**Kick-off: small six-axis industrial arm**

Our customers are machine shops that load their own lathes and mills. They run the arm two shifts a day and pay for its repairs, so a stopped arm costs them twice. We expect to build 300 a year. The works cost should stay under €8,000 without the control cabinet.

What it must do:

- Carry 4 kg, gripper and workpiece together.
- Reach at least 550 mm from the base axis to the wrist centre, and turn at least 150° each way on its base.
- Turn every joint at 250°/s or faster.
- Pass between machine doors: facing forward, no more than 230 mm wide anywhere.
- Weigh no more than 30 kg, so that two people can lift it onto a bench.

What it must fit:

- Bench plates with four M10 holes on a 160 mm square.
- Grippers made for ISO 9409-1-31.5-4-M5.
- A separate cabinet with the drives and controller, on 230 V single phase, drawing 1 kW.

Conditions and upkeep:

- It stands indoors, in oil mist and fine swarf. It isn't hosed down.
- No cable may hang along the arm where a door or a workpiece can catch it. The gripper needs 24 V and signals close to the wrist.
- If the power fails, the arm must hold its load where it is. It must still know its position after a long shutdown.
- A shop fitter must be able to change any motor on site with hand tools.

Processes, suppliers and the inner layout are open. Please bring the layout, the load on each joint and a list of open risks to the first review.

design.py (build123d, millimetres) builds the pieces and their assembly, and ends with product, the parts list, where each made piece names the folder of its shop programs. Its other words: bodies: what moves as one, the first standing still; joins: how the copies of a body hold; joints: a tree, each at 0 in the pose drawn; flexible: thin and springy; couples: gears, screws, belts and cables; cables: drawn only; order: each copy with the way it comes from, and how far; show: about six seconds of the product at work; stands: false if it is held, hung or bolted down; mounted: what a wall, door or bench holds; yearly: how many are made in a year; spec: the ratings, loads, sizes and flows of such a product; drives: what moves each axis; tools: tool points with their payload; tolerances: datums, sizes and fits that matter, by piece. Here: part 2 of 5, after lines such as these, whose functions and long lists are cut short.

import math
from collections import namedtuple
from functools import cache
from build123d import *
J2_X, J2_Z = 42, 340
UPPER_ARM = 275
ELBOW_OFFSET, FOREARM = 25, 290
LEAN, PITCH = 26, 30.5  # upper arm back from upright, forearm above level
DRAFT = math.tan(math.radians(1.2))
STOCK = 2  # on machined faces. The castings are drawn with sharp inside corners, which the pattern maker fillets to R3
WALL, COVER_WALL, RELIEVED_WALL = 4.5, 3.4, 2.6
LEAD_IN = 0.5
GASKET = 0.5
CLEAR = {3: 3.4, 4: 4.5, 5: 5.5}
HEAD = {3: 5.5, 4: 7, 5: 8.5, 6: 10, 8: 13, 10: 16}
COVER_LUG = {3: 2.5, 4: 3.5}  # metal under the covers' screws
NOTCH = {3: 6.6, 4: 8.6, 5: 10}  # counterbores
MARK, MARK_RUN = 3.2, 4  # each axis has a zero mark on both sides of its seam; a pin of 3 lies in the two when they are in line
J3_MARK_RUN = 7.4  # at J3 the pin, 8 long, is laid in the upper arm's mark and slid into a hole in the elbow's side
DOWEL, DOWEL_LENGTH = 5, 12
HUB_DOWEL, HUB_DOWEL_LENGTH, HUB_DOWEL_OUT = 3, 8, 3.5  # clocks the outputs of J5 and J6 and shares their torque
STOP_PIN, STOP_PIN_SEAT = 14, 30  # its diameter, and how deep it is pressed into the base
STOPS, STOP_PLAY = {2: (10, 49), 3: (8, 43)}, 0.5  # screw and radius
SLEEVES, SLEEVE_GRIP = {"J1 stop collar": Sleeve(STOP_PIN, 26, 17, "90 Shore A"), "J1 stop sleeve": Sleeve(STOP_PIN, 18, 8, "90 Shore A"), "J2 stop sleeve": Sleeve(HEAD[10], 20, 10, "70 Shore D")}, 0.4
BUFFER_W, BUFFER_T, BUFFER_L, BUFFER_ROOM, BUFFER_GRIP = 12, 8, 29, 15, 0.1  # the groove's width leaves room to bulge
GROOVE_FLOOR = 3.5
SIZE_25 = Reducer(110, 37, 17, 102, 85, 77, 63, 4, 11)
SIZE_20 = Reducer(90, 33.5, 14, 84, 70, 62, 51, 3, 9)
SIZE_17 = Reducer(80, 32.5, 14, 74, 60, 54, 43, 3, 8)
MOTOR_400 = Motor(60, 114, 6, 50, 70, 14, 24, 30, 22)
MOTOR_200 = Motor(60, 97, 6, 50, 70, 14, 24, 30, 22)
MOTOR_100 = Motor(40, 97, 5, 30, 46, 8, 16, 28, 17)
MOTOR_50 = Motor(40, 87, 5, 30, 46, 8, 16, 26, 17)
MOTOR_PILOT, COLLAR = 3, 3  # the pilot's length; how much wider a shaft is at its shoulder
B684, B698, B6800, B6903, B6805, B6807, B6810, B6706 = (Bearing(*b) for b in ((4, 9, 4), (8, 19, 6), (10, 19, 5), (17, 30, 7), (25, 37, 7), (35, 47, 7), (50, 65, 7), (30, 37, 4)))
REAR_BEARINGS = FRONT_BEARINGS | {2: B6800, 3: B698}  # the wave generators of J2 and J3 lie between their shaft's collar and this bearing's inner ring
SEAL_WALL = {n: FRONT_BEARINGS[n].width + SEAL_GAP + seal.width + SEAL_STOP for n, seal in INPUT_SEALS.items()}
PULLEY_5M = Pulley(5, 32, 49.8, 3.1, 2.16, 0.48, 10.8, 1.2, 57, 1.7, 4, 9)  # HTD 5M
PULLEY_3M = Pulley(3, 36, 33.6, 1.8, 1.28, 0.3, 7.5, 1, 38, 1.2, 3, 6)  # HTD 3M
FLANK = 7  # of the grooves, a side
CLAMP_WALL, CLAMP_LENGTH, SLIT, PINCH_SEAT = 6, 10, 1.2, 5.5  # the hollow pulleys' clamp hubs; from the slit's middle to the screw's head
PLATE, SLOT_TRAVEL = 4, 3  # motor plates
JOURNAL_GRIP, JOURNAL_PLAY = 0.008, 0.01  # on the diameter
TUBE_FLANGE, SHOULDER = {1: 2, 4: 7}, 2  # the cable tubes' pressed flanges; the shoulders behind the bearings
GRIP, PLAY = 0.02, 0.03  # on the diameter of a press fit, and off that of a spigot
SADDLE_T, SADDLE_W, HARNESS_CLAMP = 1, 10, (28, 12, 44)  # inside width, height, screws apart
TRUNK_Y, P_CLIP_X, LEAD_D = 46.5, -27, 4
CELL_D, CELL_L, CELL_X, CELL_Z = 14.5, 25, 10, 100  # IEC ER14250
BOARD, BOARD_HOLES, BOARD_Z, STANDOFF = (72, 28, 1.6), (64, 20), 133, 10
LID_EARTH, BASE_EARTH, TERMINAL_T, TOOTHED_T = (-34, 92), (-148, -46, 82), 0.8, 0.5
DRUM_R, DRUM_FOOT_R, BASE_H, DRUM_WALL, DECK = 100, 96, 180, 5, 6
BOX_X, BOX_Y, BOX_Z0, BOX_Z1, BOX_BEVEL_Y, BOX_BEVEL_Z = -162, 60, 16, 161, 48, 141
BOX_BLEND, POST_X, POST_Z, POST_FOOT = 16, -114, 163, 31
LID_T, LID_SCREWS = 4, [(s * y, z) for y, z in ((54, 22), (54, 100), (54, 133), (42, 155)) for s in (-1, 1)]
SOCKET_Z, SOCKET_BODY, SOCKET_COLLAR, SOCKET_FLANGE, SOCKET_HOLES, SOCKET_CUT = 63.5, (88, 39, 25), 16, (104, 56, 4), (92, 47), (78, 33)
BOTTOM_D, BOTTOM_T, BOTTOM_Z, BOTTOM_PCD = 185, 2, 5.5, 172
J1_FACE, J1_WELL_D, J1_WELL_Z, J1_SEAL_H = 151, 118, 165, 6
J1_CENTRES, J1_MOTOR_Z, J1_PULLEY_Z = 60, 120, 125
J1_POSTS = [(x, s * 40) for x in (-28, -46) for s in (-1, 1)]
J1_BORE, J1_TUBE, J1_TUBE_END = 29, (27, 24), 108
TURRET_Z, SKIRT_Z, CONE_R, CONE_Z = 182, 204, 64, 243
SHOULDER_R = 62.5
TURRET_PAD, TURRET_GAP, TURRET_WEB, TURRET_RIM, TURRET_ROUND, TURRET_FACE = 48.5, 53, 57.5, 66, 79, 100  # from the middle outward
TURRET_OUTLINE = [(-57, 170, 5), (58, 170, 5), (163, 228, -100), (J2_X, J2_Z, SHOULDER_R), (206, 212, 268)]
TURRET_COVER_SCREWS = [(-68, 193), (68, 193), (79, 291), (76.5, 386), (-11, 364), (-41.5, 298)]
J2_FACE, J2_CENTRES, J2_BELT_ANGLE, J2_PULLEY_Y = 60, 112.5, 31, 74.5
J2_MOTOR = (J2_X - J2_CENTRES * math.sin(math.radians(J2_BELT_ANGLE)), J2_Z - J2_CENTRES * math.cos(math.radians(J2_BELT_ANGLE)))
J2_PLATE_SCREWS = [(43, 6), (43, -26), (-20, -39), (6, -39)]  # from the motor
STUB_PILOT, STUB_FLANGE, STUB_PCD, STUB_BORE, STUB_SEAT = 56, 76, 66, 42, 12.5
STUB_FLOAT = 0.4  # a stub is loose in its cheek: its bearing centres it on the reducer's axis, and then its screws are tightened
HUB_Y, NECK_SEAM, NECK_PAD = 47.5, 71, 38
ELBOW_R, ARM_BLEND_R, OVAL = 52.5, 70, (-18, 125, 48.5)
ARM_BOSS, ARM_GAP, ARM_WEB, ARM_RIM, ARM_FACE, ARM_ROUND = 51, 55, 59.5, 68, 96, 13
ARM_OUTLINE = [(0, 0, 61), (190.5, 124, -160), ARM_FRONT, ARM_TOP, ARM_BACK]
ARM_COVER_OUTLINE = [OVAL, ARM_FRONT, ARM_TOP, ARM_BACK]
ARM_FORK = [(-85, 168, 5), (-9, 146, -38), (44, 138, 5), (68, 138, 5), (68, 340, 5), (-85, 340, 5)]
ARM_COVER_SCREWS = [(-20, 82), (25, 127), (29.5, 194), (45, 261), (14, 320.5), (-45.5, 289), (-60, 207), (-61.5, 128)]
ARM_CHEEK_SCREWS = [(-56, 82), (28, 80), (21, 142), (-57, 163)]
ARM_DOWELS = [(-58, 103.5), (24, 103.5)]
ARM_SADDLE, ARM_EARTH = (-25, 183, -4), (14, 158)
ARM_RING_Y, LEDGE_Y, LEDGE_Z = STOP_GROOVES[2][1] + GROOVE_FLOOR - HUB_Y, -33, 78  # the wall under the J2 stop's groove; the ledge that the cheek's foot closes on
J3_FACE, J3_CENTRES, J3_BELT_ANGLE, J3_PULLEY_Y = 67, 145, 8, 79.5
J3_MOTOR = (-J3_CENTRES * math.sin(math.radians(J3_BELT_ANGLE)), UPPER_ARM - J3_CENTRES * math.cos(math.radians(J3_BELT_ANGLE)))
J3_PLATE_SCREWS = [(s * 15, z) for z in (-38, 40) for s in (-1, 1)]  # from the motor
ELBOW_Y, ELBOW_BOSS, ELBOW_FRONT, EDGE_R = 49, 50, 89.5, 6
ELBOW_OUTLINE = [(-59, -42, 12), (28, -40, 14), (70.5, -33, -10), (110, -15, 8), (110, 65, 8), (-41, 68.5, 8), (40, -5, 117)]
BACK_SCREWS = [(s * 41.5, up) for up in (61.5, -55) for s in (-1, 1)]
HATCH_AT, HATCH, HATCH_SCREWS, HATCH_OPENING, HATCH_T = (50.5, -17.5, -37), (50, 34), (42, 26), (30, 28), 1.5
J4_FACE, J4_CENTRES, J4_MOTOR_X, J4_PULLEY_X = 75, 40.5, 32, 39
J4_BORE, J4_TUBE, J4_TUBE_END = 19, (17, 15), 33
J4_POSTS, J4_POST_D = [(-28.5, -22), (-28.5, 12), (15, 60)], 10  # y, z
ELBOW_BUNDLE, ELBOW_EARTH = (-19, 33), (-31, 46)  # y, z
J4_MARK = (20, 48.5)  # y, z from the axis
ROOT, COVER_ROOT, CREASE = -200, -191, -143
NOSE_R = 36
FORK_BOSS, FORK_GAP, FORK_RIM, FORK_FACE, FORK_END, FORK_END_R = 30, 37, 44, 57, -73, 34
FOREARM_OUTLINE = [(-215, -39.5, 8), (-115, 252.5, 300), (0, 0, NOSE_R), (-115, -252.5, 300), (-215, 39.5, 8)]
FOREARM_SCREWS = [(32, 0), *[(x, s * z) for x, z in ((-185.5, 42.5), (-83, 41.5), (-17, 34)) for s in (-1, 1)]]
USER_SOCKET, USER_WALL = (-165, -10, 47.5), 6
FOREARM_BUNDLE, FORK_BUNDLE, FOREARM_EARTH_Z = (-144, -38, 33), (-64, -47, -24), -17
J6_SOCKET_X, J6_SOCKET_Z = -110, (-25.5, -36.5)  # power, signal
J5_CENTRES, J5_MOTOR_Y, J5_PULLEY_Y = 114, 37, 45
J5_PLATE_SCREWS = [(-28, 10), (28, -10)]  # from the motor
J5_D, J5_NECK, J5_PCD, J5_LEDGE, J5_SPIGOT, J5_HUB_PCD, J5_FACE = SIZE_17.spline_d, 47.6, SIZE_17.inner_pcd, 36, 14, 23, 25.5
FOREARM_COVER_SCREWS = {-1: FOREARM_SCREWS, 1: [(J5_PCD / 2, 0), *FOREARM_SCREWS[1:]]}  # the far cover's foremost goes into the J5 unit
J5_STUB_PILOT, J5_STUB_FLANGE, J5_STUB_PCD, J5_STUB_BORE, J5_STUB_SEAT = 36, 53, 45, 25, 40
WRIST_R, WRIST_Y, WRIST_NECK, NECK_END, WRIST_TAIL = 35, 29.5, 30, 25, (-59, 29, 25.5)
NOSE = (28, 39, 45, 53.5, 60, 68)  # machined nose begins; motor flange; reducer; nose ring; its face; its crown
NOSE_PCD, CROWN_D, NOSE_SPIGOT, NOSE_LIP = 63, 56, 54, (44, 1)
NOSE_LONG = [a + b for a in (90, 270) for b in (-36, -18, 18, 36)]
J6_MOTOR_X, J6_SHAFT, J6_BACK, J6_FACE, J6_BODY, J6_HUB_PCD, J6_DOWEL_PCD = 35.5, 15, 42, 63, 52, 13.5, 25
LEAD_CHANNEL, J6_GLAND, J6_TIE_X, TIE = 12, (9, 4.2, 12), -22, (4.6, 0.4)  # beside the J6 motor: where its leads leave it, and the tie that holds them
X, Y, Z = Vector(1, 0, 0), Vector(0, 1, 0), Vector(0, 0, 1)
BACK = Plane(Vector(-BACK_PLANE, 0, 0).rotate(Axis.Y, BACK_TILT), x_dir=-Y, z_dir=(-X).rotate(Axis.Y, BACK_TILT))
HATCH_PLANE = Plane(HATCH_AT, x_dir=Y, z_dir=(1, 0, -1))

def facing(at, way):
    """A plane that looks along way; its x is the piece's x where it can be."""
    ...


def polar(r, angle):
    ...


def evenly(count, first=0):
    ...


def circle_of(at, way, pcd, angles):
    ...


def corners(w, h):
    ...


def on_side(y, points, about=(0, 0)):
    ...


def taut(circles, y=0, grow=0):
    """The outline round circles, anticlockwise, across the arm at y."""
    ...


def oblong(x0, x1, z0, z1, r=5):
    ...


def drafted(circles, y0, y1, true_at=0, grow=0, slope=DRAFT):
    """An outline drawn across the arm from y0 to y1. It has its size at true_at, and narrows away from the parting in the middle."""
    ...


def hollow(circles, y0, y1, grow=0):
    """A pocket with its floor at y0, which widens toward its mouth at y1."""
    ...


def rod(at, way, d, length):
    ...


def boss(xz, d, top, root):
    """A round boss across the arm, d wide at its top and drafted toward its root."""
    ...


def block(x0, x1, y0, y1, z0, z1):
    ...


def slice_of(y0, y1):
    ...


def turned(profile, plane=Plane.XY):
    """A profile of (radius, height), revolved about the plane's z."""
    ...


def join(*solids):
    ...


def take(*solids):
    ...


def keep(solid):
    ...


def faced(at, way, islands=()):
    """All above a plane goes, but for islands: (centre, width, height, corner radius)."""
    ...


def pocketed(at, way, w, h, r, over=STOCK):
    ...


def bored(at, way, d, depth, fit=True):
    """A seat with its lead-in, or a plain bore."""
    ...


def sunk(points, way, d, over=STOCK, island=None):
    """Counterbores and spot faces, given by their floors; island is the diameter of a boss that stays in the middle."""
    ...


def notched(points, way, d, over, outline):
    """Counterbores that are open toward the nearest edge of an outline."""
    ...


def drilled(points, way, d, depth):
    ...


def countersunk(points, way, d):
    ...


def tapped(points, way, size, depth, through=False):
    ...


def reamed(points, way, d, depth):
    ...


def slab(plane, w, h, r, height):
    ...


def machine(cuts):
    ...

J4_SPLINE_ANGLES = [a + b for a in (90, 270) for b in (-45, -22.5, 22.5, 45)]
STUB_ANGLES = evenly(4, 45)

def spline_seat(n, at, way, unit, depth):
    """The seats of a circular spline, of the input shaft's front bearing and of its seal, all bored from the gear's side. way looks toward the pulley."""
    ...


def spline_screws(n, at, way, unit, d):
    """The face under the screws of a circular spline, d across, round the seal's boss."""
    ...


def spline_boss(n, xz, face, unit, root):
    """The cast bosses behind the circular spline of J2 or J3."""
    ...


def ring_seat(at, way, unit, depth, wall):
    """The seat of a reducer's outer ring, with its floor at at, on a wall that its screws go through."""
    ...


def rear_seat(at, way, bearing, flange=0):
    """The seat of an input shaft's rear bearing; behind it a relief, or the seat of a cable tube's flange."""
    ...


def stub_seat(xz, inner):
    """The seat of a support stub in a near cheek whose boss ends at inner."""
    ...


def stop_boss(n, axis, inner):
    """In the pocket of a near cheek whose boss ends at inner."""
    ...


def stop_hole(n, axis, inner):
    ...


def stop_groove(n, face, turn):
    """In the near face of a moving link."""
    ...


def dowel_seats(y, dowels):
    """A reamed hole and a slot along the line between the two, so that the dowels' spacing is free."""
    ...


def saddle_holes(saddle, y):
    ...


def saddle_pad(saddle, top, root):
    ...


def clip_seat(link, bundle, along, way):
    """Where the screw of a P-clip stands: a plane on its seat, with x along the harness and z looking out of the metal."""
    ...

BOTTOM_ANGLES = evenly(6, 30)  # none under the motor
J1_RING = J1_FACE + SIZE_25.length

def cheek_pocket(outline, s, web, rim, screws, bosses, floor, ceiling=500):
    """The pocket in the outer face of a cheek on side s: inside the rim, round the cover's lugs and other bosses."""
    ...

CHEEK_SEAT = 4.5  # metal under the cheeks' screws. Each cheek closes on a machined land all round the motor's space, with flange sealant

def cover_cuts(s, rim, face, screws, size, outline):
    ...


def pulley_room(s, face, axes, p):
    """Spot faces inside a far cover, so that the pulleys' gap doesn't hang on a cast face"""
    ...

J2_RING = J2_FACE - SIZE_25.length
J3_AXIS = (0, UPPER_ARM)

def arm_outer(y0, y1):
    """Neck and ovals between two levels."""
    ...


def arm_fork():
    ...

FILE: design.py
@cache
def upper_arm_skin():
    rim, (x, z), hub = ARM_RIM + STOCK, J3_MOTOR, HUB_Y + STOCK
    with BuildPart() as skin:
        join(arm_outer(-rim - 1, rim + 1))
        join(turned([(0, -hub), (SHOULDER_R, -hub), (SHOULDER_R + hub * DRAFT, 0), (SHOULDER_R, hub), (0, hub)], facing((0, 0, 0), Y)))
        pad = hollow(oblong(x - 60, x + 60, z - 70, z + 47, 9), rim + 7, ARM_WEB - 1)
        take(cheek_pocket(ARM_COVER_OUTLINE, 1, ARM_WEB, rim, ARM_COVER_SCREWS, [boss(J3_AXIS, 92, rim + 7, ARM_WEB - 1), pad], z + 20, UPPER_ARM - 36))
        join(*spline_boss(3, J3_AXIS, J3_FACE, SIZE_20, ARM_RIM))
    return skin.part


@cache
def upper_arm_void():
    near, (x, z) = -NECK_PAD - STOCK, J3_MOTOR
    with BuildPart() as void:
        join(drafted(ARM_OUTLINE, WALL - HUB_Y, HUB_Y - WALL, ARM_RIM, -WALL), rod((OVAL[0], 0, OVAL[1]), Y, 2 * (OVAL[2] - WALL) - 1, ARM_WEB))
        join(drafted(oblong(x - 30, x + 30, z, z + 47), 10, ARM_WEB, slope=0))
        take(drafted(ARM_FORK, -80, 80, 0, WALL, 0))
        take(rod((0, J2_RING - 9, 0), Y, SIZE_25.d + 10, 60), rod((0, ARM_RING_Y, 0), -Y, 2 * SHOULDER_R - 2, 20))
        take(block(-100, 100, -60, LEDGE_Y, NECK_SEAM - WALL, LEDGE_Z))
        take(*[boss(p, 12, near - 6, near + 17) for p in ARM_CHEEK_SCREWS + ARM_DOWELS])
        join(drafted(oblong(x - 32, x + 35, z - 32, z + 32, 6), 40, 90, slope=0))  # window for the J3 motor
        join(block(-200, 200, -120, near, NECK_SEAM + STOCK, 400), arm_fork())
        join(rod((0, J2_RING + STOCK, 0), Y, SIZE_25.d - 2 * STOCK, 60), rod((0, 0, 0), -Y, B6810.d - 8, 80))
        join(rod((0, 0, UPPER_ARM), Y, SIZE_20.spline_d - 2 * STOCK, J3_FACE - STOCK), rod((0, 0, UPPER_ARM), Y, B6903.bore + 1, 100))
    return void.part


def support_seat(y):
    return [bored((0, -y, 0), -Y, B6810.d - GRIP, B6810.width), bored((0, -y + B6810.width, 0), -Y, B6810.d - 4, 6.5, fit=False)]


UPPER_ARM_CUTS = [
    faced((0, -HUB_Y, 0), -Y),
    pocketed((-15, -NECK_PAD, NECK_SEAM + 70), -Y, 150, 140, 10.5, HUB_Y - NECK_PAD),
    sunk([(0, ARM_BOSS, UPPER_ARM)], -Y, 2 * ELBOW_R + 2),
    sunk([(0, ARM_BOSS + J3_MARK_RUN, UPPER_ARM + ELBOW_R)], -Y, MARK, J3_MARK_RUN),
    *support_seat(HUB_Y),
    stop_groove(2, HUB_Y, -LEAN),
    tapped(on_side(-NECK_PAD, ARM_CHEEK_SCREWS), -Y, 5, 10.5),
    reamed(on_side(-NECK_PAD, ARM_DOWELS), -Y, DOWEL - GRIP, DOWEL_LENGTH / 2),
    faced((0, J3_FACE + SEAL_WALL[3], 0), Y),
    *spline_screws(3, (0, J3_FACE, UPPER_ARM), Y, SIZE_20, SIZE_20.spline_d + 11),
    faced((0, ARM_RIM, 0), Y, [((0, ARM_RIM, UPPER_ARM), 77, 77, 38.5)]),
    sunk([(0, HUB_Y, 0)], Y, 2 * SHOULDER_R + 2),
    *ring_seat((0, J2_RING, 0), Y, SIZE_25, HUB_Y - J2_RING, 9),
    sunk([(SHOULDER_R, HUB_Y - MARK_RUN, 0)], Y, MARK, MARK_RUN),
    *rear_seat((0, J2_RING, 0), Y, REAR_BEARINGS[2]),
    *spline_seat(3, (0, J3_FACE, UPPER_ARM), Y, SIZE_20, J3_FACE - ARM_BOSS),
    tapped(on_side(ARM_RIM, ARM_COVER_SCREWS), Y, 4, 7.5),
    tapped(on_side(ARM_RIM, J3_PLATE_SCREWS, J3_MOTOR), Y, 4, 7.5),
]


def make_upper_arm():
    with BuildPart() as arm:
        join(upper_arm_skin())
        take(upper_arm_void())
        machine(UPPER_ARM_CUTS)
    return arm.part


CHEEK_END = NECK_SEAM + 0.5


@cache
def arm_cheek_skin():
    rim = ARM_RIM + STOCK
    with BuildPart() as skin:
        join(arm_outer(-rim - 1, STOCK - NECK_PAD))
        keep(drafted(oblong(-130, 130, CHEEK_END - STOCK, 420), -80, -30, NECK_PAD))
        bosses = [boss(J3_AXIS, STUB_FLANGE + 1, -ARM_BOSS - STUB_SEAT - STOCK, 1 - ARM_WEB), stop_boss(3, J3_AXIS, ARM_BOSS),
                  saddle_pad(ARM_SADDLE, -rim - 7, 1 - ARM_WEB), boss(ARM_EARTH, 11, -rim - 7, 1 - ARM_WEB),
                  *[boss(p, 15, -rim - 7, 1 - ARM_WEB) for p in ARM_CHEEK_SCREWS[2:]]]
        take(cheek_pocket(ARM_COVER_OUTLINE, -1, ARM_WEB, rim, ARM_COVER_SCREWS, bosses, 0))
    return skin.part


@cache
def arm_cheek_void():
    x, z, r = OVAL
    with BuildPart() as void:
        join(drafted([(x, z - 3, r - 13), (x - 2, z + 22, r - 22)], -90, -10, slope=0))  # window for the harness
        join(arm_fork(), slice_of(STOCK - NECK_PAD, 0), rod((0, 0, UPPER_ARM), -Y, STUB_PILOT - 2 * STOCK, 90))
    return void.part


ARM_CHEEK_CUTS = [
    faced((0, -NECK_PAD, 0), Y),
    pocketed((-12, -HUB_Y - 3, CHEEK_END - 12), Y, 140, 24, 10.5, HUB_Y + 3 - NECK_PAD),
    sunk([(0, -ARM_BOSS, UPPER_ARM)], Y, 2 * ELBOW_R + 2),
    *dowel_seats(-NECK_PAD, ARM_DOWELS),
    stop_hole(3, J3_AXIS, ARM_BOSS),
    faced((0, -ARM_RIM, 0), -Y),
    *stub_seat(J3_AXIS, ARM_BOSS),
    sunk(on_side(-NECK_PAD - CHEEK_SEAT, ARM_CHEEK_SCREWS), -Y, NOTCH[5], ARM_RIM - NECK_PAD - CHEEK_SEAT),
    drilled(on_side(-NECK_PAD - CHEEK_SEAT, ARM_CHEEK_SCREWS), -Y, CLEAR[5], CHEEK_SEAT),
    tapped(on_side(-ARM_RIM, ARM_COVER_SCREWS), -Y, 4, 7.5),
    tapped(saddle_holes(ARM_SADDLE, -ARM_RIM), -Y, 3, 8),
    tapped(on_side(-ARM_RIM, [ARM_EARTH]), -Y, 4, 8),
]


def make_arm_cheek():
    with BuildPart() as cheek:
        join(arm_cheek_skin())
        take(arm_cheek_void())
        machine(ARM_CHEEK_CUTS)
    return cheek.part


def arm_dome(s, wall):
    start, turns = ARM_RIM - STOCK - wall, [math.radians(t) for t in range(0, 91, 15)]
    return Solid.make_loft([taut(ARM_COVER_OUTLINE, s * (start + (ARM_FACE - wall - start) * math.sin(t)), -wall - (ARM_ROUND - wall - 1) * (1 - math.cos(t)) ** 1.2 - math.sin(t)) for t in turns])


@cache
def arm_cover_skin(s):
    return arm_dome(s, 0) & slice_of(s * (ARM_RIM + GASKET - STOCK), s * 110)


@cache
def arm_cover_void(s):
    with BuildPart() as void:
        join(arm_dome(s, COVER_WALL))
        take(*[boss(p, 14, s * 58, s * 99) for p in ARM_COVER_SCREWS])
    return void.part


def arm_cover_cuts(s):
    return cover_cuts(s, ARM_RIM, ARM_FACE, ARM_COVER_SCREWS, 4, ARM_COVER_OUTLINE) + pulley_room(s, ARM_FACE, [J3_MOTOR, J3_AXIS], PULLEY_5M)


@cache
def make_arm_cover(s):
    with BuildPart() as cover:
        join(arm_cover_skin(s))
        take(arm_cover_void(s))
        machine(arm_cover_cuts(s))
    return cover.part


# ================================================================ elbow
J3_RING = J3_FACE - SIZE_20.length
J4_POST_X = J4_MOTOR_X + PLATE
ELBOW_CLIP = clip_seat("elbow", (0, *ELBOW_BUNDLE), Z, -X)
ELBOW_LUGS = [ELBOW_CLIP.origin, Vector(ELBOW_CLIP.origin.X, *ELBOW_EARTH)]


def rounded_sides(circles, y, radius, grow=0):
    """A drafted outline, y to each side, with its edges rounded."""
    with BuildPart() as body:
        join(drafted(circles, -y, y, y, grow))
        fillet([e for e in body.edges() if abs(abs(e.center().Y) - y) < 0.01], radius)
    return body.part


@cache
def elbow_skin():
    with BuildPart() as skin:
        join(rounded_sides(ELBOW_OUTLINE, ELBOW_Y, EDGE_R))
        keep(drafted(oblong(-120, ELBOW_FRONT + STOCK - 0.5, -100, 100), -60, 60, ELBOW_Y))
        join(*[boss((0, 0), 2 * ELBOW_R, s * (ELBOW_BOSS + STOCK), s * 40) for s in (-1, 1)])
    return skin.part


def behind(offset):
    return slab(BACK.offset(offset), 200, 200, 1, 60)


@cache
def elbow_void():
    nose = (J4_FACE - SEAL_WALL[4] - STOCK, 0, ELBOW_OFFSET)
    with BuildPart() as void:
        join(rounded_sides(ELBOW_OUTLINE, ELBOW_Y - WALL + 0.5, 2.5, 0.5 - WALL))
        keep(block(-100, ELBOW_FRONT - 6, -60, 60, -100, 100))
        take(rod((0, J3_RING - 6.5, 0), Y, SIZE_20.d + 9, 30), boss((0, 0), B698.d + 10, J3_RING - 10, J3_RING), rod((0, BUFFER_T + GROOVE_FLOOR - ELBOW_BOSS, 0), -Y, 2 * ELBOW_R + 3, 12))
        for x, y, z in [*[(J4_POST_X, y, z) for y, z in J4_POSTS], *ELBOW_LUGS]:  # for the motor's plate, the harness and the earth, each on a web from the nearest wall
            r = J4_POST_D / 2
            web = block(x - STOCK, x + 11, -ELBOW_Y, y, z - r, z + r) if y < 0 else block(x - STOCK, x + 11, y - r, y + r, z, 80)
            take(rod((x - STOCK, y, z), X, J4_POST_D, 11 + STOCK), web)
        take(boss((0, ELBOW_R), 10, ELBOW_BOSS - MARK_RUN - WALL, ELBOW_Y))  # behind the zero mark
        take(rod(nose, X, SIZE_17.spline_d + 9, 30), block(-28, 28, J3_RING - 6.5, 60, -60, -38))
        take(*[rod(BACK.from_local_coords((u, v, 4)), -BACK.z_dir, 11, 16) for u, v in BACK_SCREWS])
        take(*[rod(HATCH_PLANE.from_local_coords(p), -HATCH_PLANE.z_dir, 9, 6.5) for p in corners(*HATCH_SCREWS)])
        join(behind(STOCK), rod((0, J3_RING + STOCK, 0), Y, SIZE_20.d - 2 * STOCK, 50), rod((0, 0, 0), -Y, B6810.d - 8, 80))
        join(rod((J4_FACE + STOCK, 0, ELBOW_OFFSET), X, SIZE_17.spline_d - 2 * STOCK, 50), rod((50, 0, ELBOW_OFFSET), X, B6805.bore + STOCK, 50))
    return void.part


ELBOW_CUTS = [
    faced((0, ELBOW_BOSS, 0), Y),
    *ring_seat((0, J3_RING, 0), Y, SIZE_20, ELBOW_BOSS - J3_RING, 6.5),
    *rear_seat((0, J3_RING, 0), Y, B698),
    drilled([(0, ELBOW_BOSS, ELBOW_R)], Y, MARK, MARK_RUN),
    faced((0, -ELBOW_BOSS, 0), -Y),
    *support_seat(ELBOW_BOSS),
    stop_groove(3, ELBOW_BOSS, LEAN - PITCH),
    faced((ELBOW_FRONT, 0, 0), X),
    sunk([(ELBOW_FRONT - MARK_RUN, J4_MARK[0], ELBOW_OFFSET + J4_MARK[1])], X, MARK, MARK_RUN),
    *spline_seat(4, (J4_FACE, 0, ELBOW_OFFSET), -X, SIZE_17, ELBOW_FRONT - J4_FACE),
    pocketed((J4_FACE - SEAL_WALL[4], 0, ELBOW_OFFSET), -X, 45, 58, 10.5),
    drilled(circle_of((J4_FACE, 0, ELBOW_OFFSET), X, SIZE_17.inner_pcd, J4_SPLINE_ANGLES), X, CLEAR[3], SEAL_WALL[4] + STOCK),
    pocketed((J4_POST_X, -27, -6), -X, 22, 56, 10.5),
    pocketed((J4_POST_X, 12, 59.5), -X, 24, 22, 10.5),
    pocketed((ELBOW_CLIP.origin.X, -27, 35), -X, 22, 42, 10.5),
    faced(BACK.origin, BACK.z_dir),
    tapped([BACK.from_local_coords(p) for p in BACK_SCREWS], BACK.z_dir, 3, 7.5),
    pocketed(HATCH_AT, HATCH_PLANE.z_dir, HATCH[0] + 1, HATCH[1] + 1, 4.5, 3),
    pocketed(HATCH_PLANE.offset(-6).origin, HATCH_PLANE.z_dir, *HATCH_OPENING, 4.5, 6),
    tapped([HATCH_PLANE.from_local_coords(p) for p in corners(*HATCH_SCREWS)], HATCH_PLANE.z_dir, 3, 6.5, through=True),
]
ELBOW_DEEP_HOLES = [tapped([*[(J4_POST_X, y, z) for y, z in J4_POSTS], *ELBOW_LUGS], -X, 4, 11, through=True)]


def make_elbow_housing():
    with BuildPart() as elbow:
        join(elbow_skin())
        take(elbow_void())
        machine(ELBOW_CUTS + ELBOW_DEEP_HOLES)
    return elbow.part


def elbow_cap(wall):
    """The outside of the elbow's rear cover, or its inside at wall; z runs out from the seat."""
    with BuildPart() as cap:
        join(BACK.to_local_coords(drafted(ELBOW_OUTLINE, -60, 60, ELBOW_Y, -wall)))
        with BuildSketch(Plane.XZ):
            Polygon(*[(s * (ELBOW_Y - wall - 2 * DRAFT * z), z) for s, z in ((-1, -12), (1, -12), (1, 40), (-1, 40))], align=None)
        extrude(amount=100, both=True, mode=Mode.INTERSECT)
        fillet([e for e in cap.edges() if min(abs(v.X) for v in e.vertices()) > 40 and e.center().Z > -11.9], EDGE_R - wall)
    return cap.part


@cache
def elbow_cover_skin():
    return elbow_cap(0) & block(-80, 80, -80, 80, GASKET - STOCK, 40)


@cache
def elbow_cover_void():
    with BuildPart() as void:
        join(elbow_cap(COVER_WALL))
        take(*[Solid.make_cone(5.5, 6.5, 24, Plane((u, v, -3))) for u, v in BACK_SCREWS])
    return void.part


ELBOW_COVER_CUTS = [
    faced((0, 0, GASKET), -Z),
    drilled([(u, v, GASKET) for u, v in BACK_SCREWS], -Z, CLEAR[3], COVER_LUG[3]),
    notched([Vector(u, v, GASKET + COVER_LUG[3]) for u, v in BACK_SCREWS], Z, NOTCH[3], 10, None),
]


@cache
def make_elbow_cover():
    with BuildPart() as cover:
        join(elbow_cover_skin())
        take(elbow_cover_void())
        machine(ELBOW_COVER_CUTS)
    return cover.part


# ================================================================ forearm
J4_RING = J4_FACE + SIZE_17.length - FOREARM
J5_MOTOR = (-J5_CENTRES, 0)
FOREARM_CLIP, FORK_CLIP = clip_seat("forearm", FOREARM_BUNDLE, X, -Y), clip_seat("fork", FORK_BUNDLE, -X, -Y)
SHELF_X, SHELF_Y = FOREARM_CLIP.origin.X, FOREARM_CLIP.origin.Y
FOREARM_EARTH = Vector(SHELF_X, SHELF_Y, FOREARM_EARTH_Z)
J6_SOCKET_SEATS = [Vector(J6_SOCKET_X, SHELF_Y, z) for z in J6_SOCKET_Z]


@cache
def forearm_skin():
    with BuildPart() as skin:
        join(rounded_sides(FOREARM_OUTLINE, ELBOW_Y, EDGE_R))
        keep(drafted(oblong(ROOT - STOCK + 0.5, 100, -100, 100), -60, 60, ELBOW_Y))
        take(*[hollow(oblong(COVER_ROOT + STOCK, 100, -100, 100), s * (FORK_RIM + STOCK), s * 60) for s in (-1, 1)])
    return skin.part


def fork_slot(grow=0):
    return slab(Plane((FORK_END + 100, 0, -70)), 200 + 2 * grow, 2 * (FORK_GAP + grow), FORK_END_R + grow, 140)

@cache
def forearm_void():
    x, bulkhead = J5_MOTOR[0], J4_RING + 7
    with BuildPart() as void:
        join(drafted(FOREARM_OUTLINE, -60, FORK_RIM - 7, FORK_RIM, -WALL + 0.5), drafted(FOREARM_OUTLINE, 10, 60, FORK_RIM, -7, 0))
        keep(block(bulkhead, FORK_END + 22, -70, 70, -70, 70))
        take(fork_slot(WALL), rod((bulkhead - 1, 0, 0), X, B6805.d + 8, TUBE_FLANGE[4] + 3.6))
        for x1, z0, z1 in ((SHELF_X + 7, 14, 60), (SHELF_X + 7, -60, -11), (J6_SOCKET_X + 7, -60, -21.5)):  # shelves for the harness, the earth and the sockets of J6
            take(block(SHELF_X - 7, x1, SHELF_Y - STOCK, SHELF_Y + 7, z0, z1))
        take(boss((FORK_CLIP.origin.X, FORK_CLIP.origin.Z), 10, FORK_CLIP.origin.Y - STOCK, -15))
        take(*[boss(p, 10, s * 62, s * 32) for p in FOREARM_SCREWS[1:5] for s in (-1, 1)])
        take(block(x - 38, FORK_END + 23, J5_MOTOR_Y - 7, J5_MOTOR_Y + STOCK, -60, 60), rod(USER_SOCKET, -Z, 22, USER_WALL))  # web for the J5 motor
        join(drafted(oblong(x - 23, x + 22, -22, 22, 4), 20, 50, slope=0))  # its window, clear of the plate's threads
        join(fork_slot().cut(*[rod((0, s * (FORK_BOSS - STOCK), 0), s * Y, 2 * WRIST_R, 10) for s in (-1, 1)]))
        join(rod((J4_RING - STOCK, 0, 0), -X, SIZE_17.d - 2 * STOCK, 50), rod((J4_RING - 5, 0, 0), X, B6805.bore, TUBE_FLANGE[4] + 15))
        join(rod((0, 0, 0), Y, J5_NECK - 2 * STOCK, 60), rod((0, 0, 0), -Y, J5_STUB_PILOT - 2 * STOCK, 60))
    return void.part


FOREARM_CUTS = [
    *[pocketed((COVER_ROOT + 125, s * FORK_RIM, 0), s * Y, 250, 130, 10.5, ELBOW_Y - FORK_RIM) for s in (-1, 1)],
    *[tapped(on_side(s * FORK_RIM, screws), s * Y, 3, 7, through) for s in (-1, 1) for screws, through in ((FOREARM_SCREWS[s > 0:5], False), (FOREARM_SCREWS[5:], True))],
    pocketed(FORK_CLIP.origin, -Y, 16, 18, 4.5),
    tapped([FORK_CLIP.origin], -Y, 4, 7.5),
    pocketed((SHELF_X, SHELF_Y, 0), -Y, 26, 84, 6.5),
    pocketed(((SHELF_X + J6_SOCKET_X) / 2, SHELF_Y, -29), -Y, J6_SOCKET_X - SHELF_X + 26, 26, 6.5),
    tapped([FOREARM_CLIP.origin, FOREARM_EARTH], -Y, 4, 7, through=True),
    tapped(J6_SOCKET_SEATS, -Y, 3, 7, through=True),
    pocketed((J5_MOTOR[0], J5_MOTOR_Y, 0), Y, 76, 48, 6.5, FORK_RIM - J5_MOTOR_Y),
    tapped(on_side(J5_MOTOR_Y, J5_PLATE_SCREWS, J5_MOTOR), Y, 4, 7, through=True),
    bored((0, FORK_RIM, 0), Y, J5_D, FORK_RIM - J5_LEDGE),
    bored((0, J5_LEDGE, 0), Y, J5_NECK + 0.4, J5_LEDGE - FORK_BOSS + STOCK + 0.5, fit=False),
    tapped(circle_of((0, J5_LEDGE, 0), Y, J5_PCD, evenly(6, 30)), Y, 3, J5_LEDGE - FORK_BOSS + STOCK, through=True),
    sunk([(0, -J5_STUB_SEAT, 0)], -Y, J5_STUB_FLANGE + 1, FORK_RIM - J5_STUB_SEAT),
    bored((0, -J5_STUB_SEAT, 0), -Y, J5_STUB_PILOT, J5_STUB_SEAT - FORK_BOSS + STOCK + 0.5),
    tapped(circle_of((0, -J5_STUB_SEAT, 0), -Y, J5_STUB_PCD, STUB_ANGLES), -Y, 3, 6.5),
    faced((ROOT, 0, 0), -X),
    *ring_seat((J4_RING, 0, 0), -X, SIZE_17, J4_RING - ROOT, 7),
    *rear_seat((J4_RING, 0, 0), -X, B6805, TUBE_FLANGE[4]),
    sunk([(ROOT + MARK_RUN, *J4_MARK)], -X, MARK, MARK_RUN),
    pocketed((-WRIST_R - 2, 0, 0), X, 2 * FORK_BOSS, 2 * WRIST_R + 24, 10.5, 2 * WRIST_R + 4),
    pocketed((0, FORK_BOSS + 1, WRIST_R - MARK / 2), Z, MARK, 2 * MARK_RUN + 1, 1.5),
    sunk([USER_SOCKET], Z, 17, 1.5),
    tapped([USER_SOCKET], Z, 12, USER_WALL, through=True),
]


def make_forearm():
    with BuildPart() as forearm:
        join(forearm_skin())
        take(forearm_void())
        machine(FOREARM_CUTS)
    return forearm.part


def forearm_lid(s, wall):
    slope = (FORK_FACE - ELBOW_Y) / (CREASE - COVER_ROOT)
    with BuildPart() as lid:
        join(drafted(FOREARM_OUTLINE, s * 34, s * 60, FORK_RIM, -wall))
        with BuildSketch(Plane.XY):
            Polygon(*[(x, s * y) for x, y in ((-200, 30), (60, 30), (60, FORK_FACE - wall), (CREASE, FORK_FACE - wall), (-200, ELBOW_Y - wall + slope * (-200 - COVER_ROOT)))][::s], align=None)
        extrude(amount=60, both=True, mode=Mode.INTERSECT)
        fillet([e for e in lid.edges() if min(abs(v.Y) for v in e.vertices()) > 40 and abs(e.center().Z) + max(e.center().X, 0) > 20], 5 - wall)
    return lid.part


@cache
def forearm_cover_skin(s):
    return forearm_lid(s, 0) & drafted(oblong(COVER_ROOT + 1, 100, -100, 100), s * (FORK_RIM + GASKET - STOCK), s * 60, FORK_RIM)


@cache
def forearm_cover_void(s):
    with BuildPart() as void:
        join(forearm_lid(s, COVER_WALL - 0.4))
        keep(drafted(oblong(COVER_ROOT + 12, 100, -100, 100), s * 30, s * 60, FORK_RIM))
        take(*[boss(p, 11, s * 41, s * 58) for p in FOREARM_SCREWS[1:]])
        take(hollow([(FOREARM_COVER_SCREWS[s][0][0], 0, 5.5 if s > 0 else 4.2), (NOSE_R + 5, 0, 5.5)], s * 41, s * 58))
    return void.part


def forearm_cover_cuts(s):
    return cover_cuts(s, FORK_RIM, FORK_FACE, FOREARM_COVER_SCREWS[s], 3, FOREARM_OUTLINE) + pulley_room(s, FORK_FACE, [J5_MOTOR, (0, 0)], PULLEY_3M)


@cache
def make_forearm_cover(s):
    with BuildPart() as cover:
        join(forearm_cover_skin(s))
        take(forearm_cover_void(s))
        machine(forearm_cover_cuts(s))
    return cover.part


# ================================================================ wrist
J5_DOWEL = circle_of((0, J5_FACE, 0), Y, J5_HUB_PCD, [30])


@cache
def wrist_skin():
    side, (end, tail_y, tail_z) = WRIST_Y + STOCK - 0.5, WRIST_TAIL
    with BuildPart() as skin:
        join(rounded_sides(oblong(end, 0, -tail_z, tail_z, 10), tail_y, 7))
        join(turned([(0, -side), (WRIST_R, -side), (WRIST_R + side * DRAFT, 0), (WRIST_R, side), (0, side)], facing((0, 0, 0), Y)))
        join(drafted(oblong(-4, NOSE[1], -WRIST_NECK, WRIST_NECK, 2), -side, side, side) & rod((0, 0, 0), X, 2 * WRIST_R - 0.6, NOSE[1] - 1))
        join(turned([(0, NECK_END - 0.7), (WRIST_R - 1, NECK_END), (WRIST_R - 0.5, NOSE[0]), (WRIST_R + STOCK, NOSE[0] + 1), (WRIST_R + STOCK, NOSE[1] + 5), (0, NOSE[1] + 5)], facing((0, 0, 0), X)))  # machined outside, over its threads
        keep(drafted(oblong(-100, NOSE[1] + STOCK - 0.5, -60, 60), -50, 50, WRIST_R))
    return skin.part


@cache
def wrist_void():
    half, end = MOTOR_50.frame / 2 + 1.5, J6_MOTOR_X - MOTOR_50.length - 2.5
    with BuildPart() as void:
        join(slab(facing((end, 0, 0), X), 2 * half, 2 * half, 4, 130), slab(facing((end, -half, 0), X), 2 * LEAD_D, LEAD_CHANNEL, 1.5, 130))
        join(rod((0, half, 0), -Y, 2 * (WRIST_R - WALL), 2 * half), rod((0, 0, 0), -Y, B6706.bore, 50))
    return void.part


WRIST_CUTS = [
    *[sunk([(0, s * WRIST_Y, 0)], s * Y, 2 * NOSE_R + 1, WRIST_R - WRIST_Y) for s in (-1, 1)],
    sunk([(0, WRIST_Y - MARK_RUN, WRIST_R)], Y, MARK, MARK_RUN),
    bored((0, WRIST_Y, 0), Y, J5_NECK + 1, WRIST_Y - J5_FACE, fit=False),
    bored((0, J5_FACE, 0), Y, J5_SPIGOT, 4.5),
    reamed(J5_DOWEL, Y, HUB_DOWEL + PLAY, 4.2),
    bored((0, -WRIST_Y, 0), -Y, B6706.d - GRIP, B6706.width),
    bored((0, B6706.width - WRIST_Y, 0), -Y, B6706.d - 3, 5, fit=False),
    drilled(circle_of((0, J5_FACE, 0), Y, J5_HUB_PCD, evenly(6)), Y, CLEAR[3], 4),
    countersunk(circle_of((0, MOTOR_50.frame / 2 + 1.5, 0), -Y, J5_HUB_PCD, evenly(6)), -Y, 6.9),
    faced((NOSE[1], 0, 0), X),
    sunk([(NOSE[0], 0, 0)], X, 2 * WRIST_R + 24, NOSE[1] - NOSE[0], 2 * WRIST_R),
    bored((NOSE[1], 0, 0), X, NOSE_SPIGOT, NOSE[1] - J6_MOTOR_X + 0.5),
    tapped(circle_of((NOSE[1], 0, 0), X, NOSE_PCD, NOSE_LONG), X, 3, 10),
]


def make_wrist_body():
    with BuildPart() as wrist:
        join(wrist_skin())
        take(wrist_void())
        machine(WRIST_CUTS)
    return wrist.part


# ================================================================ gaskets
GASKET_T = 0.6  # as cut; the screws squeeze it to GASKET


def flat_gasket(outside, inside, screws, size, lug):
    """A frame between two outlines, with a lug at each screw."""
    with BuildSketch() as window:
        add(inside)
        with Locations(*screws):
            Circle(lug / 2, mode=Mode.SUBTRACT)
    with BuildPart() as gasket:
        with BuildSketch():
            add(outside)
            add(window.sketch, mode=Mode.SUBTRACT)
            with Locations(*screws):
                Circle(CLEAR[size] / 2, mode=Mode.SUBTRACT)
        extrude(amount=GASKET_T)
    return gasket.part


def side_outline(circles, inset, window, more=()):
    """A side cover's outline laid flat, as far as it lies in window (x0, x1, z0, z1), and a polygon more."""
    x0, x1, z0, z1 = window
    with BuildSketch() as outline:
        add(Face(taut(circles, 0, -inset)).rotate(Axis.X, -90))
        if more:
            Polygon(*more, align=None)
        Polygon((x0, z0), (x1, z0), (x1, z1), (x0, z1), align=None, mode=Mode.INTERSECT)
    return outline.sketch


def make_turret_gasket():
    half = [(74.7, TURRET_Z), (74.7, SKIRT_Z - 1), (60, SKIRT_Z + 10)]  # where the skirt meets the rim
    outside = side_outline(TURRET_OUTLINE, 0.3, (-99, 120, TURRET_Z + 0.2, 420), [*half, *[(-x, z) for x, z in half[::-1]]])
    return flat_gasket(outside, side_outline(TURRET_OUTLINE, 4.3, (-99, 120, TURRET_Z + 4.2, 420)), TURRET_COVER_SCREWS, 4, 13)


def make_arm_gasket():
    return flat_gasket(*[side_outline(ARM_COVER_OUTLINE, inset, (-99, 99, 0, 400)) for inset in (0.3, 4.3)], ARM_COVER_SCREWS, 4, 13)


def make_forearm_gasket(s):
    outside, inside = [side_outline(FOREARM_OUTLINE, inset, (COVER_ROOT + end, 99, -99, 99)) for inset, end in ((0.2, 1.2), (3.8, 12))]
    screws = FOREARM_COVER_SCREWS[s]
    return flat_gasket(outside, inside - Pos(screws[0][0] + 5, 0) * Rectangle(10, 9.5), screws, 3, 9.5)


def make_elbow_gasket():
    outlines = []
    for inset in (0.3, 4.3):
        with BuildSketch() as outline, Locations((0, 3)):
            RectangleRounded(2 * (ELBOW_Y - inset), 131 - 2 * inset, EDGE_R + 0.5 - inset)
        outlines.append(outline.sketch)
    return flat_gasket(*outlines, BACK_SCREWS, 3, 11)


def box_outline(inset=0):
    half = [(BOX_Y - inset, BOX_Z0 + inset), (BOX_Y - inset, BOX_BEVEL_Z - inset / 4), (BOX_BEVEL_Y - inset / 2, BOX_Z1 - inset)]
    with BuildSketch() as outline:
        Polygon(*half, *[(-y, z) for y, z in half[::-1]], align=None)
        fillet(outline.vertices(), 4)
    return outline.sketch


def make_lid_gasket():
    return flat_gasket(box_outline(), box_outline(WALL + 0.5), LID_SCREWS, 4, 11)


def make_bottom_gasket():
    return flat_gasket(Circle(BOTTOM_D / 2), Circle(BOTTOM_D / 2 - 4.5), [polar(BOTTOM_PCD / 2, a) for a in BOTTOM_ANGLES], 4, 11)


def make_hatch_gasket():
    return flat_gasket(RectangleRounded(*HATCH, 4), RectangleRounded(*HATCH_OPENING, 4.5), corners(*HATCH_SCREWS), 3, 8)


# ================================================================ sheet and plate; z = 0 is the underside
def at_level(z, points, about=(0, 0)):
    return [(about[0] + x, about[1] + y, z) for x, y in points]


CELL_SCREWS = [(s * CELL_X, CELL_Z) for s in (-1, 1)]
LID_CUTS = [  # the inner face is up
    tapped(at_level(LID_T, corners(*SOCKET_HOLES), (0, SOCKET_Z)) + at_level(LID_T, [LID_EARTH]), Z, 4, LID_T, through=True),
    tapped(at_level(LID_T, CELL_SCREWS), Z, 3, LID_T, through=True),
    drilled(at_level(LID_T, corners(*BOARD_HOLES), (0, BOARD_Z)), Z, 4.2, LID_T),  # self-clinching standoffs
]


def lid_blank():
    with BuildSketch() as blank:
        add(box_outline())
        with Locations((0, SOCKET_Z)):
            RectangleRounded(*SOCKET_CUT, 3, mode=Mode.SUBTRACT)
        with Locations(*LID_SCREWS):
            Circle(CLEAR[4] / 2, mode=Mode.SUBTRACT)
    return blank.sketch


def make_connector_lid():
    with BuildPart() as lid:
        extrude(lid_blank(), amount=LID_T)
        machine(LID_CUTS)
    return lid.part


def make_bottom_plate():
    with BuildPart() as plate:
        with BuildSketch():
            Circle(BOTTOM_D / 2)
            with Locations(*[polar(BOTTOM_PCD / 2, a) for a in BOTTOM_ANGLES]):
                Circle(CLEAR[4] / 2, mode=Mode.SUBTRACT)
        extrude(amount=BOTTOM_T)
    return plate.part


def make_elbow_hatch():
    with BuildPart() as hatch:
        with BuildSketch():
            RectangleRounded(*HATCH, 4)
            with Locations(*corners(*HATCH_SCREWS)):
                Circle(CLEAR[3] / 2, mode=Mode.SUBTRACT)
        extrude(amount=HATCH_T)
    return hatch.part


# Each motor's plane in its link: z along the shaft, x toward the side that has sockets or leads.
MOTOR_PLANES = {
    1: Plane((-J1_CENTRES, 0, J1_MOTOR_Z), x_dir=X, z_dir=Z),
    2: Plane((J2_MOTOR[0], TURRET_RIM, J2_MOTOR[1]), x_dir=X, z_dir=Y),
    3: Plane((J3_MOTOR[0], ARM_RIM, J3_MOTOR[1]), x_dir=X, z_dir=Y),
    4: Plane((J4_MOTOR_X, 0, ELBOW_OFFSET - J4_CENTRES), x_dir=Z, z_dir=X),
    5: Plane((-J5_CENTRES, J5_MOTOR_Y, 0), x_dir=-X, z_dir=Y),
    6: Plane((J6_MOTOR_X, 0, 0), x_dir=-Y, z_dir=X),
}
MOTORS = {1: MOTOR_400, 2: MOTOR_400, 3: MOTOR_200, 4: MOTOR_100, 5: MOTOR_50, 6: MOTOR_50}
PLATE_SCREWS = {1: [Vector(x, y, J1_MOTOR_Z) for x, y in J1_POSTS], 2: on_side(TURRET_RIM, J2_PLATE_SCREWS, J2_MOTOR),
                3: on_side(ARM_RIM, J3_PLATE_SCREWS, J3_MOTOR), 4: [Vector(J4_MOTOR_X, y, z) for y, z in J4_POSTS], 5: on_side(J5_MOTOR_Y, J5_PLATE_SCREWS, J5_MOTOR)}
DRIVEN = {1: Vector(0, 0, 0), 2: Vector(J2_X, 0, J2_Z), 3: Vector(0, 0, UPPER_ARM), 4: Vector(0, 0, ELBOW_OFFSET), 5: Vector(0, 0, 0)}


def belt_angle(axis):
    to = MOTOR_PLANES[axis].to_local_coords(DRIVEN[axis])
    return math.degrees(math.atan2(to.Y, to.X))


def motor_holes(axis):
    """Four screws hold the large motors, two the small ones."""
    return [polar(MOTORS[axis].pcd / 2, a) for a in (evenly(4, 45) if MOTORS[axis].frame > 50 else evenly(2, -45))]


def hull(points):
    points = sorted(points)
    def half(run):
        out = []
        for p in run:
            while len(out) > 1 and (out[-1][0] - out[-2][0]) * (p[1] - out[-2][1]) - (out[-1][1] - out[-2][1]) * (p[0] - out[-2][0]) <= 1e-6:
                out.pop()
            out.append(p)
        return out[:-1]
    return half(points) + half(points[::-1])


def motor_plate_blank(axis):
    flat = lambda point: tuple(MOTOR_PLANES[axis].to_local_coords(Vector(point)))[:2]
    motor, slots = MOTORS[axis], [flat(p) for p in PLATE_SCREWS[axis]]
    with BuildSketch() as blank:
        Polygon(*hull(slots + corners(motor.frame - 11, motor.frame - 11)), align=None)
        offset(amount=6.5)
        Circle(motor.pilot / 2 + 0.1, mode=Mode.SUBTRACT)
        with Locations(*slots):
            SlotCenterToCenter(SLOT_TRAVEL, CLEAR[4], rotation=belt_angle(axis), mode=Mode.SUBTRACT)
        if axis == 1:  # room for the hollow pulley
            with Locations(flat(DRIVEN[1])):
                Circle(29.5, mode=Mode.SUBTRACT)
        if axis == 3:  # room for a lug of the cover
            with Locations(flat(on_side(0, ARM_COVER_SCREWS)[0])):
                Circle(10, mode=Mode.SUBTRACT)
        if axis == 4:  # room for the cable tube, and for passing the harness's lugs
            with Locations(flat(DRIVEN[4])):
                Circle(11, mode=Mode.SUBTRACT)
            with Locations(flat((0, 9, 18.5))):
                RectangleRounded(80, 80, 8, align=(Align.MIN, Align.MIN), mode=Mode.SUBTRACT)
    return blank.sketch


def motor_plate_cuts(axis):
    return [tapped(at_level(PLATE, motor_holes(axis)), Z, 4, PLATE, through=True)]


def make_motor_plate(axis):
    with BuildPart() as plate:
        extrude(motor_plate_blank(axis), amount=PLATE)
        machine(motor_plate_cuts(axis))
    return plate.part


SADDLE_FOOT = 5  # beyond each hole


def make_harness_clamp():
    width, height, span = HARNESS_CLAMP
    t, end = SADDLE_T, span / 2 + SADDLE_FOOT
    with BuildPart() as saddle:
        with BuildSketch(Plane.XZ) as section:
            half = [(width / 2, height), (width / 2, 0), (end, 0), (end, t), (width / 2 + t, t), (width / 2 + t, height + t)]
            Polygon(*half, *[(-x, z) for x, z in half[::-1]], align=None)
            for radius, spots in ((t, (half[0], half[4])), (2 * t, (half[1], half[5]))):
                fillet([v for v in section.vertices() if any(math.dist((abs(v.X), v.Y), p) < 0.01 for p in spots)], radius)
        extrude(amount=SADDLE_W / 2, both=True)
        with Locations((span / 2, 0, t), (-span / 2, 0, t)):
            Hole(CLEAR[3] / 2, t)
    return saddle.part


def make_j3_buffer():
    """It lies round the axis, with its hollow nose toward the stop on x, and its tail pressed into the groove's end."""
    size, radius = STOPS[3]
    reach = math.degrees(BUFFER_L / radius)
    with BuildPart() as buffer:
        with BuildSketch() as outline:
            SlotArc(Edge.make_circle(radius, start_angle=0, end_angle=reach), BUFFER_W)
            with Locations(polar(radius, reach)):
                Circle((BUFFER_ROOM + BUFFER_GRIP) / 2)
            with Locations((radius, 0)):
                Circle(HEAD[size] / 2, mode=Mode.SUBTRACT)
                Rectangle(BUFFER_ROOM, 10, mode=Mode.SUBTRACT)
            fillet(outline.vertices().sort_by_distance(polar(radius, 0.8 * reach))[:2], 3)
        extrude(amount=BUFFER_T)
    return buffer.part


def make_battery_board():
    with BuildPart() as board:
        with BuildSketch():
            Rectangle(*BOARD[:2])
            with Locations(*corners(*BOARD_HOLES)):
                Circle(1.6, mode=Mode.SUBTRACT)
        extrude(amount=BOARD[2])
    return board.part


# ================================================================ turned pieces; profiles are (radius, height): the outside upward, then the bore downward
def stub_profile(pilot, flange, bore, seat, bearing, thick):
    journal, r, c = (bearing.bore - JOURNAL_PLAY) / 2, pilot / 2, LEAD_IN
    end, shoulder = -seat - bearing.width, 0.3 - seat
    return ([(journal - c, end), (journal, end + c), (journal, shoulder), (journal + 1.2, shoulder), (journal + 1.2, shoulder + 1), (r - c, shoulder + 1), (r, shoulder + 1 + c), (r, 0), (flange / 2, 0), (flange / 2, thick - c), (flange / 2 - c, thick)],
            [(bore / 2 + 1.5, thick), (bore / 2, thick - 1.5), (bore / 2, end + 0.8), (bore / 2 + 0.8, end)])


STUB_T = 4
STUB_PROFILE = stub_profile(STUB_PILOT - STUB_FLOAT, STUB_FLANGE, STUB_BORE, TURRET_PAD + STUB_SEAT - HUB_Y, B6810, STUB_T)
STUB_CUTS = [drilled(circle_of((0, 0, STUB_T), Z, STUB_PCD, STUB_ANGLES), Z, CLEAR[4], STUB_T)]
J5_STUB_T = 3
J5_STUB_PROFILE = stub_profile(J5_STUB_PILOT - PLAY, J5_STUB_FLANGE, J5_STUB_BORE, J5_STUB_SEAT - WRIST_Y, B6706, J5_STUB_T)
J5_STUB_CUTS = [drilled(circle_of((0, 0, J5_STUB_T), Z, J5_STUB_PCD, STUB_ANGLES), Z, CLEAR[3], J5_STUB_T)]


def lathed(profile, cuts=()):
    with BuildPart() as piece:
        with BuildSketch(Plane.XZ):
            Polygon(*profile[0], *profile[1], align=None)
        revolve(axis=Axis.Z)
        machine(cuts)
    return piece.part


def make_support_stub():
    return lathed(STUB_PROFILE, STUB_CUTS)


def make_wrist_stub():
    return lathed(J5_STUB_PROFILE, J5_STUB_CUTS)


def tube_profile(tube, bearing, flange, length):
    """z = 0 is the back of the rear bearing. The flange is pressed onto the floor of its seat behind it."""
    r, bore, rim, back = tube[0] / 2, tube[1] / 2, bearing.d / 2 - SHOULDER + GRIP, -flange - 0.4
    return ([(rim - 0.3, back), (rim, back + 0.3), (rim, -0.4), (r, -0.4), (r, length - 0.3), (r - 0.3, length)],
            [(bore + 0.7, length), (bore, length - 0.7), (bore, back + 1), (bore + 1, back)])


J1_TUBE_PROFILE = tube_profile(J1_TUBE, B6807, TUBE_FLANGE[1], J1_RING + B6807.width - J1_TUBE_END)
J4_TUBE_PROFILE = tube_profile(J4_TUBE, B6805, TUBE_FLANGE[4], J4_RING + FOREARM + B6805.width - J4_TUBE_END)


def make_j1_cable_tube():
    return lathed(J1_TUBE_PROFILE)


def make_j4_cable_tube():
    return lathed(J4_TUBE_PROFILE)


STOP_PIN_R, STOP_PIN_TOP = (STOP_PIN + GRIP) / 2, BASE_H - POST_Z + SLEEVES["J1 stop sleeve"].length
STOP_PIN_PROFILE = ([(STOP_PIN_R - LEAD_IN, -STOP_PIN_SEAT), (STOP_PIN_R, 1.5 - STOP_PIN_SEAT), (STOP_PIN_R, STOP_PIN_TOP - LEAD_IN), (STOP_PIN_R - LEAD_IN, STOP_PIN_TOP)], [(0, STOP_PIN_TOP), (0, -STOP_PIN_SEAT)])


def make_j1_stop_pin():
    """Plain all along, so that no notch lies where it bends."""
    return lathed(STOP_PIN_PROFILE)


# Keys to DIN 6885: width and height, length, depth in the shaft.
PULLEY_KEY, THIN_KEY, SMALL_KEY = (5, 10, 3), (3, 10, 1.8), (2, 6, 1.2)
GEAR_KEYS, GEAR_KEY_Z = {2: (4, 10, 2.5), 3: THIN_KEY}, -10
KEY_ROOM = 0.3  # over a key, in the hub
# Every pulley stops on a shoulder. On the solid shafts it is keyed, and a set screw bears on the key.
# The hollow shafts are too thin for a keyseat: their pulleys have a slit hub, beyond the teeth (+1) or behind the flange (-1), which a screw draws shut.
Hub = namedtuple("Hub", "pulley bore key clamp", defaults=(None, 0))
HUBS = {"Pulley 5M": Hub(PULLEY_5M, MOTOR_400.shaft, PULLEY_KEY), "Hollow pulley 5M": Hub(PULLEY_5M, B6807.bore - COLLAR, clamp=1),
        "Pulley 3M": Hub(PULLEY_3M, MOTOR_50.shaft, SMALL_KEY), "Hollow pulley 3M": Hub(PULLEY_3M, B6805.bore - COLLAR, clamp=-1)}


def height_of(pulley):
    return pulley.flange + pulley.width


def ends_of(hub):
    """z = 0 is the back of the pulley's flange."""
    return -CLAMP_LENGTH * (hub.clamp < 0), height_of(hub.pulley) + CLAMP_LENGTH * (hub.clamp > 0)


def key_top(bore, key):
    return bore / 2 + key[0] - key[2]


def key_floor(hub, shoulder):
    """The middle of the floor of the keyseat under a pulley."""
    return Vector(hub.bore / 2 - hub.key[2], 0, shoulder + height_of(hub.pulley) / 2)


# Each input's pulley, and how far its shoulder lies from the face of the circular spline (J5: from the middle of the wrist).
INPUTS = {1: ("Hollow pulley 5M", J1_FACE - J1_PULLEY_Z - height_of(PULLEY_5M)), 2: ("Pulley 5M", J2_PULLEY_Y - J2_FACE), 3: ("Pulley 5M", J3_PULLEY_Y - J3_FACE),
          4: ("Hollow pulley 3M", J4_FACE - J4_PULLEY_X - height_of(PULLEY_3M) - CLAMP_LENGTH), 5: ("Pulley 3M", J5_PULLEY_Y)}
SHAFTS = {2: SIZE_25, 3: SIZE_20}  # the maker's own input shafts; z = 0 is the face of the circular spline


def journal_r(bearing):
    return (bearing.bore + JOURNAL_GRIP) / 2


def shaft_profile(axis):
    unit, shoulder = SHAFTS[axis], INPUTS[axis][1]
    rear, seat, front, end = journal_r(REAR_BEARINGS[axis]), (unit.bore - PLAY) / 2, journal_r(B6903), (MOTOR_400.shaft - PLAY) / 2
    back, top, collar = -unit.length - REAR_BEARINGS[axis].width, shoulder + height_of(PULLEY_5M), (B6903.bore + COLLAR) / 2
    return ([(rear - 0.4, back), (rear, back + 0.4), (rear, 0.4 - unit.length), (seat, 0.4 - unit.length + 2 * (seat - rear)), (seat, -2), (collar, -2), (collar, 0), (front, 0),
             (front, shoulder - 1), (front - LEAD_IN, shoulder), (end, shoulder), (end, top - 0.4), (end - 0.4, top)], [(0, top), (0, back)])


def key_places(axis):
    """Where the two keys lie: the middle of each keyseat's floor."""
    return [key_floor(HUBS["Pulley 5M"], INPUTS[axis][1]), Vector(SHAFTS[axis].bore / 2 - GEAR_KEYS[axis][2], 0, GEAR_KEY_Z)]


def key_solid(key, at=(0, 0, 0)):
    return slab(Plane(at, x_dir=Z, z_dir=X), key[1], key[0], key[0] / 2, key[0])


def make_input_shaft(axis):
    with BuildPart() as shaft:
        join(lathed(shaft_profile(axis)))
        take(*[key_solid(key, at) for key, at in zip((PULLEY_KEY, GEAR_KEYS[axis]), key_places(axis))])
    return shaft.part


def groove_angles(p):
    """A tooth stands over the set screw."""
    return evenly(p.teeth, 180 / p.teeth)


def groove_root(p):
    """The radius on which the middles of the grooves' round bottoms lie."""
    return p.tip / 2 - p.depth + p.groove / 2


def tip_centre(p):
    """The middle of the arc that blends a flank into the rim, beside a groove on the x axis."""
    across, along = Vector(polar(1, 90 + FLANK)), Vector(polar(1, FLANK))
    foot = X * groove_root(p) + across * (p.groove / 2 + p.tip_r)
    return foot + along * (math.sqrt((p.tip / 2 - p.tip_r) ** 2 - foot.dot(across) ** 2) - foot.dot(along))


def toothed_outline(p):
    """Round bottom, flanks, tip arcs and land, groove after groove."""
    centre, across = tip_centre(p), Vector(polar(1, 90 + FLANK))
    out, other = centre.normalized(), lambda v: Vector(v.X, -v.Y)
    low, high, crest, rim = X * groove_root(p) + across * p.groove / 2, centre - across * p.tip_r, centre + (out - across).normalized() * p.tip_r, centre + out * p.tip_r
    with BuildLine() as pitch:
        ThreePointArc(other(rim), other(crest), other(high))
        Line(other(high), other(low))
        ThreePointArc(other(low), X * (p.tip / 2 - p.depth), low)
        Line(low, high)
        ThreePointArc(high, crest, rim)
        ThreePointArc(rim, polar(p.tip / 2, 180 / p.teeth), other(rim).rotate(Axis.Z, 360 / p.teeth))
    return Face(Wire([edge.rotate(Axis.Z, a) for a in groove_angles(p) for edge in pitch.edges()]))


def pulley_profile(hub, stock=0):
    p, (back, front), r = hub.pulley, ends_of(hub), hub.bore / 2
    rim, h, collar = p.tip / 2 + stock, height_of(p), r + CLAMP_WALL
    outside = [(p.flange_d / 2, 0), (p.flange_d / 2, p.flange), (rim, p.flange), (rim, h)]
    if hub.clamp > 0:
        outside += [(collar, h), (collar, front - 0.4), (collar - 0.4, front)]
    if hub.clamp < 0:
        outside[:0] = [(collar - 0.4, back), (collar, back + 0.4), (collar, 0)]
    return outside, [(r + 0.4, front), (r, front - 0.4), (r, back + 0.4), (r + 0.4, back)]


def cross_slit(hub):
    """The two sides of the slit that frees half of a clamp hub from its pulley."""
    root = height_of(hub.pulley) * (hub.clamp > 0)
    return [root + hub.clamp * (0.3 + z) for z in (0, SLIT)]

def pinch_seat(hub):
    return Vector((hub.bore + CLAMP_WALL) / 2, -PINCH_SEAT, (cross_slit(hub)[1] + ends_of(hub)[hub.clamp > 0]) / 2)


def pinch_cuts(hub):
    seat = pinch_seat(hub)
    return [sunk([seat], -Y, HEAD[3] + 0.5, hub.bore / 3), drilled([seat], -Y, CLEAR[3], PINCH_SEAT - 1), tapped([seat], -Y, 3, 13)]


def keyway(bore, key, z0, z1):
    return block(0, key_top(bore, key) + KEY_ROOM, -key[0] / 2, key[0] / 2, z0, z1)


def make_pulley(name):
    """One flange; the two pulleys of a belt have theirs on opposite sides."""
    hub = HUBS[name]
    p, bore, key, clamp = hub
    teeth = toothed_outline(p)
    with BuildPart() as pulley:
        join(lathed(pulley_profile(hub, 1)))
        with BuildSketch(Plane.XY.offset(p.flange)):
            Circle(p.flange_d)
            add(teeth, mode=Mode.SUBTRACT)
        extrude(amount=p.width, mode=Mode.SUBTRACT)
        if clamp:
            take(block(0, p.tip, -p.tip, p.tip, *cross_slit(hub)), block(0, p.tip, -SLIT / 2, SLIT / 2, cross_slit(hub)[0], ends_of(hub)[clamp > 0]))
            machine(pinch_cuts(hub))
        else:
            take(keyway(bore, key, 0, height_of(p)))
            take(rod((0, 0, p.flange + p.width / 2), X, p.screw, p.tip / 2))  # set screw
    return pulley.part
